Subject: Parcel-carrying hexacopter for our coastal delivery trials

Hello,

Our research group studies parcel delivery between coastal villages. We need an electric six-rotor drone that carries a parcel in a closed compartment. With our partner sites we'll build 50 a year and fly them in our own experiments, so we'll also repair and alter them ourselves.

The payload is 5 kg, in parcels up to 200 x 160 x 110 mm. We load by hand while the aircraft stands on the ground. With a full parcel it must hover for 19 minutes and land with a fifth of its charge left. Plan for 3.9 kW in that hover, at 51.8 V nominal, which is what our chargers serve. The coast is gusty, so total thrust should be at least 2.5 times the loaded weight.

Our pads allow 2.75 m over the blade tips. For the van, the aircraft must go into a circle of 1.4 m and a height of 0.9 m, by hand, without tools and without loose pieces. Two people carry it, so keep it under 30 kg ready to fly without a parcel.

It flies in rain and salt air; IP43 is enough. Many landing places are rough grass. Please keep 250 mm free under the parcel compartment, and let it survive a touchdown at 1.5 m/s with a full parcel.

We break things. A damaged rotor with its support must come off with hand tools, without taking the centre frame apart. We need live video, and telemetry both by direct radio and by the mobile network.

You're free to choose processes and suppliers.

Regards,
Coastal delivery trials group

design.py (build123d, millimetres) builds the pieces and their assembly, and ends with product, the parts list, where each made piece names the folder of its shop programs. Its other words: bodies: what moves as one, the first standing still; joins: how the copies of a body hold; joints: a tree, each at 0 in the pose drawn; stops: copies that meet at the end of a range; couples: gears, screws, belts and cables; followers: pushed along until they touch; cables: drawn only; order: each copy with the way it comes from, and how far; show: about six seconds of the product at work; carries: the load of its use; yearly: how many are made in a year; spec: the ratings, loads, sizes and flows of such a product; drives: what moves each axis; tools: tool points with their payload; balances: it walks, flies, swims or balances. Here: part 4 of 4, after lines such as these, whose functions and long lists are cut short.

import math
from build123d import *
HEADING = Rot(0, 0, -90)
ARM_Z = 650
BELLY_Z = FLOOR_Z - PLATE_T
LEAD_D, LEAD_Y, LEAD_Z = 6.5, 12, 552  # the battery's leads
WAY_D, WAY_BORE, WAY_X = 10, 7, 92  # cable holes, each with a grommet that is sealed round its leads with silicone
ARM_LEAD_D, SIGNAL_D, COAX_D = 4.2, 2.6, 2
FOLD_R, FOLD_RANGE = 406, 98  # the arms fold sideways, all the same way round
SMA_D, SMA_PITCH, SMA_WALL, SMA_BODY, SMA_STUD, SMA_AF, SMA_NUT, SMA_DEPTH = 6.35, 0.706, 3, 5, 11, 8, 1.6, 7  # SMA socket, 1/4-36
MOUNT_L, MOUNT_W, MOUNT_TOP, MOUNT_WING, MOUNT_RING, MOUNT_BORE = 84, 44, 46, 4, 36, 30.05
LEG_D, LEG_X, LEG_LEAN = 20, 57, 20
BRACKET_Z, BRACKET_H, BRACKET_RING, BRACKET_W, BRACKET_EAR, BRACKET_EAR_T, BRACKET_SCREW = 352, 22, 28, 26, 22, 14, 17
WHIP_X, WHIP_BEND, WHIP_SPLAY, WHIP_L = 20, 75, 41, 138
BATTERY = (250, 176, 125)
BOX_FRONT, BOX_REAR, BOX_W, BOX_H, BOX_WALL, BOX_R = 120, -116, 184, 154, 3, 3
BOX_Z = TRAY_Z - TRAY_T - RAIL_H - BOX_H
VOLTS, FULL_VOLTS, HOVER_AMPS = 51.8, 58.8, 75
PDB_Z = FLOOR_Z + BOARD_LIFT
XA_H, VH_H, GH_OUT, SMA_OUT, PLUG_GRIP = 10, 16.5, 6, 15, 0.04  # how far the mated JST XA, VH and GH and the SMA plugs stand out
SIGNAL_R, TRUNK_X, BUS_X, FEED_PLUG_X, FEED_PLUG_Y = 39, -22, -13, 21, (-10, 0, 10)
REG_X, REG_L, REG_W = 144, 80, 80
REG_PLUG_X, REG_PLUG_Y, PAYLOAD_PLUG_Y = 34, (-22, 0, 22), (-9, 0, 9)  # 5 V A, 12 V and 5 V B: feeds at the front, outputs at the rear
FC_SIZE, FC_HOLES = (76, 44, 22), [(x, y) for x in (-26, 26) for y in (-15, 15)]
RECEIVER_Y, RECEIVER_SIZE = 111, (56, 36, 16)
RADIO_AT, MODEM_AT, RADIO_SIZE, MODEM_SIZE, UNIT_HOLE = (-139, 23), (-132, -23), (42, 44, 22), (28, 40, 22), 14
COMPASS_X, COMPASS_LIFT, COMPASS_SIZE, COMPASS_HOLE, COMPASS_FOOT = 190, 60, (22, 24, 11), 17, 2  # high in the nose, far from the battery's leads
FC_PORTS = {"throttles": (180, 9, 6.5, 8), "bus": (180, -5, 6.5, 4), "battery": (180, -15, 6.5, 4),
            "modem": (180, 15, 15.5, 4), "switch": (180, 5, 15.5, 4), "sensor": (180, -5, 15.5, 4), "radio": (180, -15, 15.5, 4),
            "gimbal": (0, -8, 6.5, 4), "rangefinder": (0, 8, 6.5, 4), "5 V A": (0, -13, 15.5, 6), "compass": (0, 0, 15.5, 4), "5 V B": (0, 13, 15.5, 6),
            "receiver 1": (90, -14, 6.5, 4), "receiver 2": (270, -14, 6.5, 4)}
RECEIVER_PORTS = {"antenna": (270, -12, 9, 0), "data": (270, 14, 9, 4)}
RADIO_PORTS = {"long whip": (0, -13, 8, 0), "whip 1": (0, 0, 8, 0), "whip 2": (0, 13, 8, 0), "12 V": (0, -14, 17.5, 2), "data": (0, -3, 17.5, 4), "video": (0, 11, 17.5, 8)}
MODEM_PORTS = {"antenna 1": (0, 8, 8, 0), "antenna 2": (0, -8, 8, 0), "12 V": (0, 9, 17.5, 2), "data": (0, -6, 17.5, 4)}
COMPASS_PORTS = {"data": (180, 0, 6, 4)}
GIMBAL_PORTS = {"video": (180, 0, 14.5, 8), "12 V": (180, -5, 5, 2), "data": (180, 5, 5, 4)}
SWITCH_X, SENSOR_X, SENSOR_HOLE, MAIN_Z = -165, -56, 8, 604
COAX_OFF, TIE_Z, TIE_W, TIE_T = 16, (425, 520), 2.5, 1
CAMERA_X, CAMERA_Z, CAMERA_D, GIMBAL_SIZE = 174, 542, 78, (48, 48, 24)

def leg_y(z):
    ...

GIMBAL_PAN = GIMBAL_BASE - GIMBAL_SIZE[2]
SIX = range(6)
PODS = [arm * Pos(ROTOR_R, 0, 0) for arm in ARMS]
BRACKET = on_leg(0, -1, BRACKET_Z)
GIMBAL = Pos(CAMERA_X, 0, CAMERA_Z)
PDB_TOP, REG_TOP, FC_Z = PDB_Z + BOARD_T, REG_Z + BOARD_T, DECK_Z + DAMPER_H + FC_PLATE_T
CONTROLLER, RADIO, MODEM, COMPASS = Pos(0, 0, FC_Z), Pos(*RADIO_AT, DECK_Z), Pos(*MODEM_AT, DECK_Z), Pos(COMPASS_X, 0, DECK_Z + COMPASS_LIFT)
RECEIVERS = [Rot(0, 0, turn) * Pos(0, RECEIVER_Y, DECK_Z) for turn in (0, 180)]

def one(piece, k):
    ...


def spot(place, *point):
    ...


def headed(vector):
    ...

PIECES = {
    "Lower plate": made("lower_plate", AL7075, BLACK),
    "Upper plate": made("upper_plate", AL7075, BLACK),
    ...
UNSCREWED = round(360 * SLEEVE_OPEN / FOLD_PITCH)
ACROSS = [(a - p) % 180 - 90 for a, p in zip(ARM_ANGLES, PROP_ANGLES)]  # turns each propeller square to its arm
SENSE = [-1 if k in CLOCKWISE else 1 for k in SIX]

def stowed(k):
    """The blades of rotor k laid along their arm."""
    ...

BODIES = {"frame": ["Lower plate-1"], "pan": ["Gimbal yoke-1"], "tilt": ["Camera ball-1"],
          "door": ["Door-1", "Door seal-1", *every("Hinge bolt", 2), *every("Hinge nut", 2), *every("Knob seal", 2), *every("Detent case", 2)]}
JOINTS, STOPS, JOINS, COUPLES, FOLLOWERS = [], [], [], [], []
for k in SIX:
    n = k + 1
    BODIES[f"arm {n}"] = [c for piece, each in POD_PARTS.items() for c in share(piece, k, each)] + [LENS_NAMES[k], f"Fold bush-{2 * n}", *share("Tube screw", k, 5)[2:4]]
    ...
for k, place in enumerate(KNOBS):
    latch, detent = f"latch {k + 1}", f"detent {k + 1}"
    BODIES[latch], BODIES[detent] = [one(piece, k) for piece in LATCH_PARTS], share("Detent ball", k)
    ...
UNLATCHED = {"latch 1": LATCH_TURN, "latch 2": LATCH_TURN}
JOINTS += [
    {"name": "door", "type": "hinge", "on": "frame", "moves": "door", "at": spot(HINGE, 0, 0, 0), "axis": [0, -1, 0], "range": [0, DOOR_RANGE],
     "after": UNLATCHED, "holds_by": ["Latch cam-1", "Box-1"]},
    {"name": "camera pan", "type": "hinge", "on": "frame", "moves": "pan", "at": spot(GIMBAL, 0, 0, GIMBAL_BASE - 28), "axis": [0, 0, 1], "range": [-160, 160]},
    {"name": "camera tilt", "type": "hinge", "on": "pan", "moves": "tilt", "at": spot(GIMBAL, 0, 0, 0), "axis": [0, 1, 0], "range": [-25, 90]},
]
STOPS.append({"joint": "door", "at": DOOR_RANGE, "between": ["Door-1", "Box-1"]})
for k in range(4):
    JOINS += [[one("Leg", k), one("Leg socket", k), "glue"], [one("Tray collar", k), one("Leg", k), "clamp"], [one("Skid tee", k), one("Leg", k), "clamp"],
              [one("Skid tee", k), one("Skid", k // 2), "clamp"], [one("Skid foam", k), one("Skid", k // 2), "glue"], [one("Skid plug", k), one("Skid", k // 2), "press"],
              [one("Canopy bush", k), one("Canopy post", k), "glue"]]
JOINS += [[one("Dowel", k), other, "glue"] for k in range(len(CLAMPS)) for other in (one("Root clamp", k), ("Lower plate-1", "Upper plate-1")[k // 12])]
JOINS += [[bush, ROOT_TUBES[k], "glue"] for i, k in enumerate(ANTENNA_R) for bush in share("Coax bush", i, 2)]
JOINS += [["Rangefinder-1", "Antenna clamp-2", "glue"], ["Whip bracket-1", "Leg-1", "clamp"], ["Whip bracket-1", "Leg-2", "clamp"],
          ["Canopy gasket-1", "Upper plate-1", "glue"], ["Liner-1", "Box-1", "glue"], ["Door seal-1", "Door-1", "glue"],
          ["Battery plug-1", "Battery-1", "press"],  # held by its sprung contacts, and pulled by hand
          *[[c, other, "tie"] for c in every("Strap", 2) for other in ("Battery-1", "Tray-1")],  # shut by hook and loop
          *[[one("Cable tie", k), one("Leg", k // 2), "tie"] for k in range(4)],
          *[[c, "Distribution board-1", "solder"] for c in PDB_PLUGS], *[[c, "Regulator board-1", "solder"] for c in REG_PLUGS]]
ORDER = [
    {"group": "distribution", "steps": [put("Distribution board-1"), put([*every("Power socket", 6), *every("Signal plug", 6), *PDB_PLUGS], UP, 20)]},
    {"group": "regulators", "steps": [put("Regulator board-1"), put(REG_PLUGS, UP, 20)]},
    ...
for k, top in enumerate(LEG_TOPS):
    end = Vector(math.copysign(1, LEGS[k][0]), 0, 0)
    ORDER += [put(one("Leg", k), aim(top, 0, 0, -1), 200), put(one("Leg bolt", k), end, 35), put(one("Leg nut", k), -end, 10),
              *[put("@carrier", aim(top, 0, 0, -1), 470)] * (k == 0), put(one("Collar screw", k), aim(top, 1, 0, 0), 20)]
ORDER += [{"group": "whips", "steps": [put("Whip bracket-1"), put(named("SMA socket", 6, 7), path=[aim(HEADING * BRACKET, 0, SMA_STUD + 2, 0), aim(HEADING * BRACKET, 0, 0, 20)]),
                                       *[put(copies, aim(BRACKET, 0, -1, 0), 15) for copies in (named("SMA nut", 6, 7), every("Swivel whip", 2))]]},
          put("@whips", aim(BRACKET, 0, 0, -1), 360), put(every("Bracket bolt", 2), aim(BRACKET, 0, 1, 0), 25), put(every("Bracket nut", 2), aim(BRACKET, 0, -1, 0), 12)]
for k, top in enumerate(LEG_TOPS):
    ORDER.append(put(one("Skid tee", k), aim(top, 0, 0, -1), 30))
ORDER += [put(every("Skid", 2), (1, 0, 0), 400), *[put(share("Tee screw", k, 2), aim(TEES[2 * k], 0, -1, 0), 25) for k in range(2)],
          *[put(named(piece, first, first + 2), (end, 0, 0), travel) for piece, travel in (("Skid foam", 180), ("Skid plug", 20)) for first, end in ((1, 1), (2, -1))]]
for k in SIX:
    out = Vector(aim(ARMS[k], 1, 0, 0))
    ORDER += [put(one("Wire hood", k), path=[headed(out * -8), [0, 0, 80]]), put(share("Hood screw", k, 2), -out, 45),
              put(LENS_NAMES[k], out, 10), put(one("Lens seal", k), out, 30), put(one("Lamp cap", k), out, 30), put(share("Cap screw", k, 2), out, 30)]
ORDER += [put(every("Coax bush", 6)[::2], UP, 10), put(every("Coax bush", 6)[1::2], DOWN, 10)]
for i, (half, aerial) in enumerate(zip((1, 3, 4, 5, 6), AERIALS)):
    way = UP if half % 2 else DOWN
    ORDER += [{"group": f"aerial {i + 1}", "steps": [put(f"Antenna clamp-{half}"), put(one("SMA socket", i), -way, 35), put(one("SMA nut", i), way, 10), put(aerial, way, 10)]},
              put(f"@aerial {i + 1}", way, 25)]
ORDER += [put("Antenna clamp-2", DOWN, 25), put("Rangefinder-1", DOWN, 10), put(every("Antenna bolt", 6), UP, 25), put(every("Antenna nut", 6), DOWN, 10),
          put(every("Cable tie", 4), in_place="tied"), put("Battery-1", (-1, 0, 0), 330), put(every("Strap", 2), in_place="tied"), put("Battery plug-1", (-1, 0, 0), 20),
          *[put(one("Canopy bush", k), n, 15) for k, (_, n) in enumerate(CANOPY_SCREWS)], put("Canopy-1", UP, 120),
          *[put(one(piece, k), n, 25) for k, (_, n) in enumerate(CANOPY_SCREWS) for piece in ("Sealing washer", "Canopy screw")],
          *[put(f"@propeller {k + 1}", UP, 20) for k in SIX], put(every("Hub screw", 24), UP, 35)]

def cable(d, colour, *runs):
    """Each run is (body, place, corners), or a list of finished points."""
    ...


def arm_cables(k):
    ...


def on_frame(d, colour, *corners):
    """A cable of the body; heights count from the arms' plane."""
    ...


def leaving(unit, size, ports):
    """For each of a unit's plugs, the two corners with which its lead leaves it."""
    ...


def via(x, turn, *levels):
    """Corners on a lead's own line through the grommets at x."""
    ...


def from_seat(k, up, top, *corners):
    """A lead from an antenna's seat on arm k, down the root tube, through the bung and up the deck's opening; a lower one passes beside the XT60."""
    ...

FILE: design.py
def from_whip(s, turn, plug):
    """Up beside a leg, to which it is tied, under the lower plate and through both rear grommets to the radio."""
    path, level = [spot(BRACKET, -s * WHIP_X, v, h) for v, h in ((SMA_WALL + SMA_BODY - BRACKET_W / 2, 0), (4, 0), (4, 22))], BELLY - 14.5 - 1.2 * s
    path += [(s * (LEG_X - COAX_OFF), -leg_y(z), z) for z in (BRACKET_Z + 50, BELLY_Z - 55)] + [(s * (LEG_X - 24), -leg_y(ARM_Z + level), ARM_Z + level)]
    return on_frame(COAX_D, "black", *[(x, y, z - ARM_Z) for x, y, z in path], (-70, -40 + 4 * s, level), *via(-WAY_X, turn, level, 38), *plug[::-1])


XA_TOP, VH_TOP, BELLY = PDB_TOP + XA_H - ARM_Z, PDB_TOP + VH_H - ARM_Z, BELLY_Z - ARM_Z
REG_IN, REG_OUT, REG_XA_TOP, REG_VH_TOP = REG_X + REG_PLUG_X, REG_X - REG_PLUG_X, REG_TOP + XA_H - ARM_Z, REG_TOP + VH_H - ARM_Z
AT_FC, AT_RADIO, AT_MODEM = leaving(CONTROLLER, FC_SIZE, FC_PORTS), leaving(RADIO, RADIO_SIZE, RADIO_PORTS), leaving(MODEM, MODEM_SIZE, MODEM_PORTS)
AT_COMPASS, AT_GIMBAL = leaving(COMPASS, COMPASS_SIZE, COMPASS_PORTS), leaving(GIMBAL * Pos(0, 0, GIMBAL_PAN), GIMBAL_SIZE, GIMBAL_PORTS)
AT_RECEIVERS = [leaving(place, RECEIVER_SIZE, RECEIVER_PORTS) for place in RECEIVERS]
BATTERY_PLUG_X, MAIN_X, SMA_LEVEL = -BATTERY[0] / 2 - 22, -174, AT_RADIO["long whip"][0][2]
# Rails
#   51.8 V (58.8 full), 75 A in hover with a full parcel, 330 A for 5 s: battery, anti-spark plug (the isolator on the ground), 8 AWG leads,
#     current sensor, distribution board. Its clamp holds surges under 97 V, and all that hangs on it is rated 100 V.
#   51.8 V, 12.5 A in hover, 55 A peak, six times: XT60 plug, two 12 AWG leads inside the arm, 80 A speed controller, three phase leads, motor.
#   51.8 V, three feeds to the regulator board, each with its own 1 A high-breaking fuse and lead (red, VH plugs):
#     5 V A and 5 V B, 1 A each (orange, 4-way XA plugs): the flight controller's two supply inputs, each of which also feeds one satellite
#       receiver. They share 1.14 A; if one fails, the other flies the aircraft with 0.94 A.
#     12 V, twice 1 A (yellow, 2-way XA plugs): the radio with 0.67 A; modem and camera gimbal with 0.83 A.
# Signals
#   Each speed controller: PWM by the trunk lead and CAN by the bus lead, both through the distribution board; it follows either. It brakes
#   the motor electrically, reads the rotor's angle from the phases (no encoder) and feeds its lamp with 12 V.
#   Flight controller inputs: both satellite receivers, compass, rangefinder, radio, modem, current sensor, the pack's voltage (a divider on
#   the distribution board, by the bus lead) and the pack's cells, charge and temperature (CAN, by the battery plug's data pins).
#   Camera gimbal: its own drivers, commands from the flight controller, video to the radio.
#   Stop: the safety switch and the radio's kill channel take the throttle signal off all six controllers.
CABLES = [c for k in SIX for c in arm_cables(k)] + [
    *[cable(LEAD_D, colour, ("frame", Pos(), [(BATTERY_PLUG_X, y, LEAD_Z), (MAIN_X, y, LEAD_Z), (MAIN_X, y, MAIN_Z), (0, y, MAIN_Z), (0, y, PDB_Z)]))
      for y, colour in ((LEAD_Y, "red"), (-LEAD_Y, "black"))],
    on_frame(SIGNAL_D, "grey", *[(x, y, z - ARM_Z) for x, y, z in ((BATTERY_PLUG_X, -6, LEAD_Z), (MAIN_X, -6, LEAD_Z), (MAIN_X, -6, MAIN_Z), (-145, -6, MAIN_Z), (-125, 0, MAIN_Z))],
             *via(-WAY_X, 180, MAIN_Z - ARM_Z, 51), (-62, 15, 51), AT_FC["battery"][0]),
    *[on_frame(SIGNAL_D, "red", (FEED_PLUG_X, y, VH_TOP), (FEED_PLUG_X, y, 16), (55, rise, 16), (55, rise, 66), (REG_IN, row, 66), (REG_IN, row, REG_VH_TOP))
      for y, rise, row in zip(FEED_PLUG_Y, (-18, -4, 4), REG_PLUG_Y)],
    *[on_frame(SIGNAL_D, "orange", (REG_OUT, y, REG_XA_TOP), (REG_OUT, y, 60), *AT_FC[name][::-1]) for y, name in zip(REG_PLUG_Y[::2], ("5 V A", "5 V B"))],
    *[on_frame(2, "yellow", (REG_OUT, y, REG_XA_TOP), (REG_OUT, y, 74), (-85, plug[0][1], 74), (-85, *plug[0][1:]), plug[0])
      for y, plug in zip(PAYLOAD_PLUG_Y[::2], (AT_MODEM["12 V"], AT_RADIO["12 V"]))],
    on_frame(2, "yellow", (REG_OUT, 0, REG_XA_TOP), (REG_OUT, 0, 56), *via(WAY_X, 0, 56, AT_GIMBAL["12 V"][0][2]), *AT_GIMBAL["12 V"][::-1]),
    on_frame(2, "grey", *AT_FC["gimbal"], *via(WAY_X, 240, 51, AT_GIMBAL["data"][0][2]), *AT_GIMBAL["data"][::-1]),
    on_frame(2, "grey", *AT_RADIO["video"], (*AT_RADIO["video"][1][:2], 78), *via(WAY_X, 120, 78, AT_GIMBAL["video"][0][2]), *AT_GIMBAL["video"][::-1]),
    on_frame(3, "white", (TRUNK_X, 0, XA_TOP), (TRUNK_X, 0, 11), (*AT_FC["throttles"][1][:2], 11), *AT_FC["throttles"][::-1]),
    on_frame(SIGNAL_D, "white", (BUS_X, 0, XA_TOP), (BUS_X, 0, 18), (*AT_FC["bus"][1][:2], 18), *AT_FC["bus"][::-1]),
    *[on_frame(2, "grey", AT_FC[name][0], (-76, *AT_FC[name][0][1:]), (-76, *plug[0][1:]), plug[0]) for name, plug in (("radio", AT_RADIO["data"]), ("modem", AT_MODEM["data"]))],
    on_frame(2, "grey", AT_COMPASS["data"][0], (75, *AT_COMPASS["data"][0][1:]), (75, *AT_FC["compass"][0][1:]), AT_FC["compass"][0]),
    *[on_frame(2, "grey", *at["data"], *AT_FC[f"receiver {k + 1}"][::-1]) for k, at in enumerate(AT_RECEIVERS)],
    on_frame(2, "grey", (SENSOR_X - 7, 4, BELLY - 10), (SENSOR_X - 14, 4, BELLY - 10), *via(-WAY_X, 324, BELLY - 10, 60), *AT_FC["sensor"][::-1]),
    on_frame(2, "grey", (SWITCH_X, 0, BELLY + 14), (SWITCH_X, 0, 0), *via(-WAY_X, 252, 0, 66), *AT_FC["switch"][::-1]),
    *[from_seat(k, 1, at["antenna"][0][2], *at["antenna"][::-1]) for k, at in zip((1, 4), AT_RECEIVERS)],
    *[from_seat(k, up, SMA_LEVEL, (-40, *plug[0][1:]), plug[0]) for k, up, plug in ((0, 1, AT_MODEM["antenna 1"]), (4, -1, AT_MODEM["antenna 2"]), (1, -1, AT_RADIO["long whip"]))],
    from_seat(0, -1, 24, *AT_FC["rangefinder"][::-1]),
    from_whip(1, 108, AT_RADIO["whip 1"]), from_whip(-1, 36, AT_RADIO["whip 2"]),
]


def spin(turns):
    return {f"rotor {k + 1}": 360 * turns + SENSE[k] * ACROSS[k] for k in SIX}


product = {
    "name": "Parcel delivery hexacopter",
    "yearly": 50,
    "pieces": PIECES,
    "bodies": BODIES,
    "joins": JOINS,
    "joints": [{**joint, "at": headed(joint["at"]), "axis": headed(joint["axis"])} for joint in JOINTS],
    "stops": STOPS,
    "couples": COUPLES,
    "followers": FOLLOWERS,
    "drives": [*[{"joint": f"rotor {k + 1}", "by": [one("Motor stator", k), one("Motor bell", k)], "rated": 2.5, "peak": 5.7, "speed": 24000, "brake": False} for k in SIX],
               {"joint": "camera pan", "by": ["Gimbal base-1", "Gimbal yoke-1"], "rated": 0.05, "peak": 0.1, "speed": 90, "brake": False},
               {"joint": "camera tilt", "by": ["Gimbal yoke-1", "Camera ball-1"], "rated": 0.05, "peak": 0.1, "speed": 90, "brake": False}],
    "tools": [{"on": "Box-1", "at": [0, 0, BOX_Z + BOX_H / 2], "payload_kg": 5}],
    "balances": True,
    "carries": [{"on": ["Box-1"], "newtons": 50}],
    "order": ORDER,
    "cables": CABLES,
    "show": [{"move": {**spin(4), "camera pan": 50, "camera tilt": 60}, "seconds": 2, "steady": True},
             {"move": {**spin(7), "camera pan": -40, "camera tilt": 10}, "seconds": 1.5, "steady": True},
             {"move": {**UNLATCHED, **{f"lock {k + 1}.turn": UNSCREWED for k in SIX}}, "seconds": 0.8},
             {"move": {"door": 180, **{blade: angle for k in SIX for blade, angle in stowed(k).items()}}, "seconds": 0.9},
             {"move": {f"fold {k + 1}": FOLD_RANGE for k in SIX}, "seconds": 1.2}],
    # IP43: behind the open arches the boards lie in two shut rooms, the well between the plates and the deck under the canopy's gasket
    "spec": {"grams": 23500, "volts": VOLTS, "watts": 3900, "ip": 43, "run_hours": 0.32,
             "loads": [{"on": one("Motor mount", k), "newtons": 150, "way": [0, 0, 1], "at": spot(HEADING * PODS[k], 0, 0, MOUNT_TOP)} for k in (0, 1)]},
}
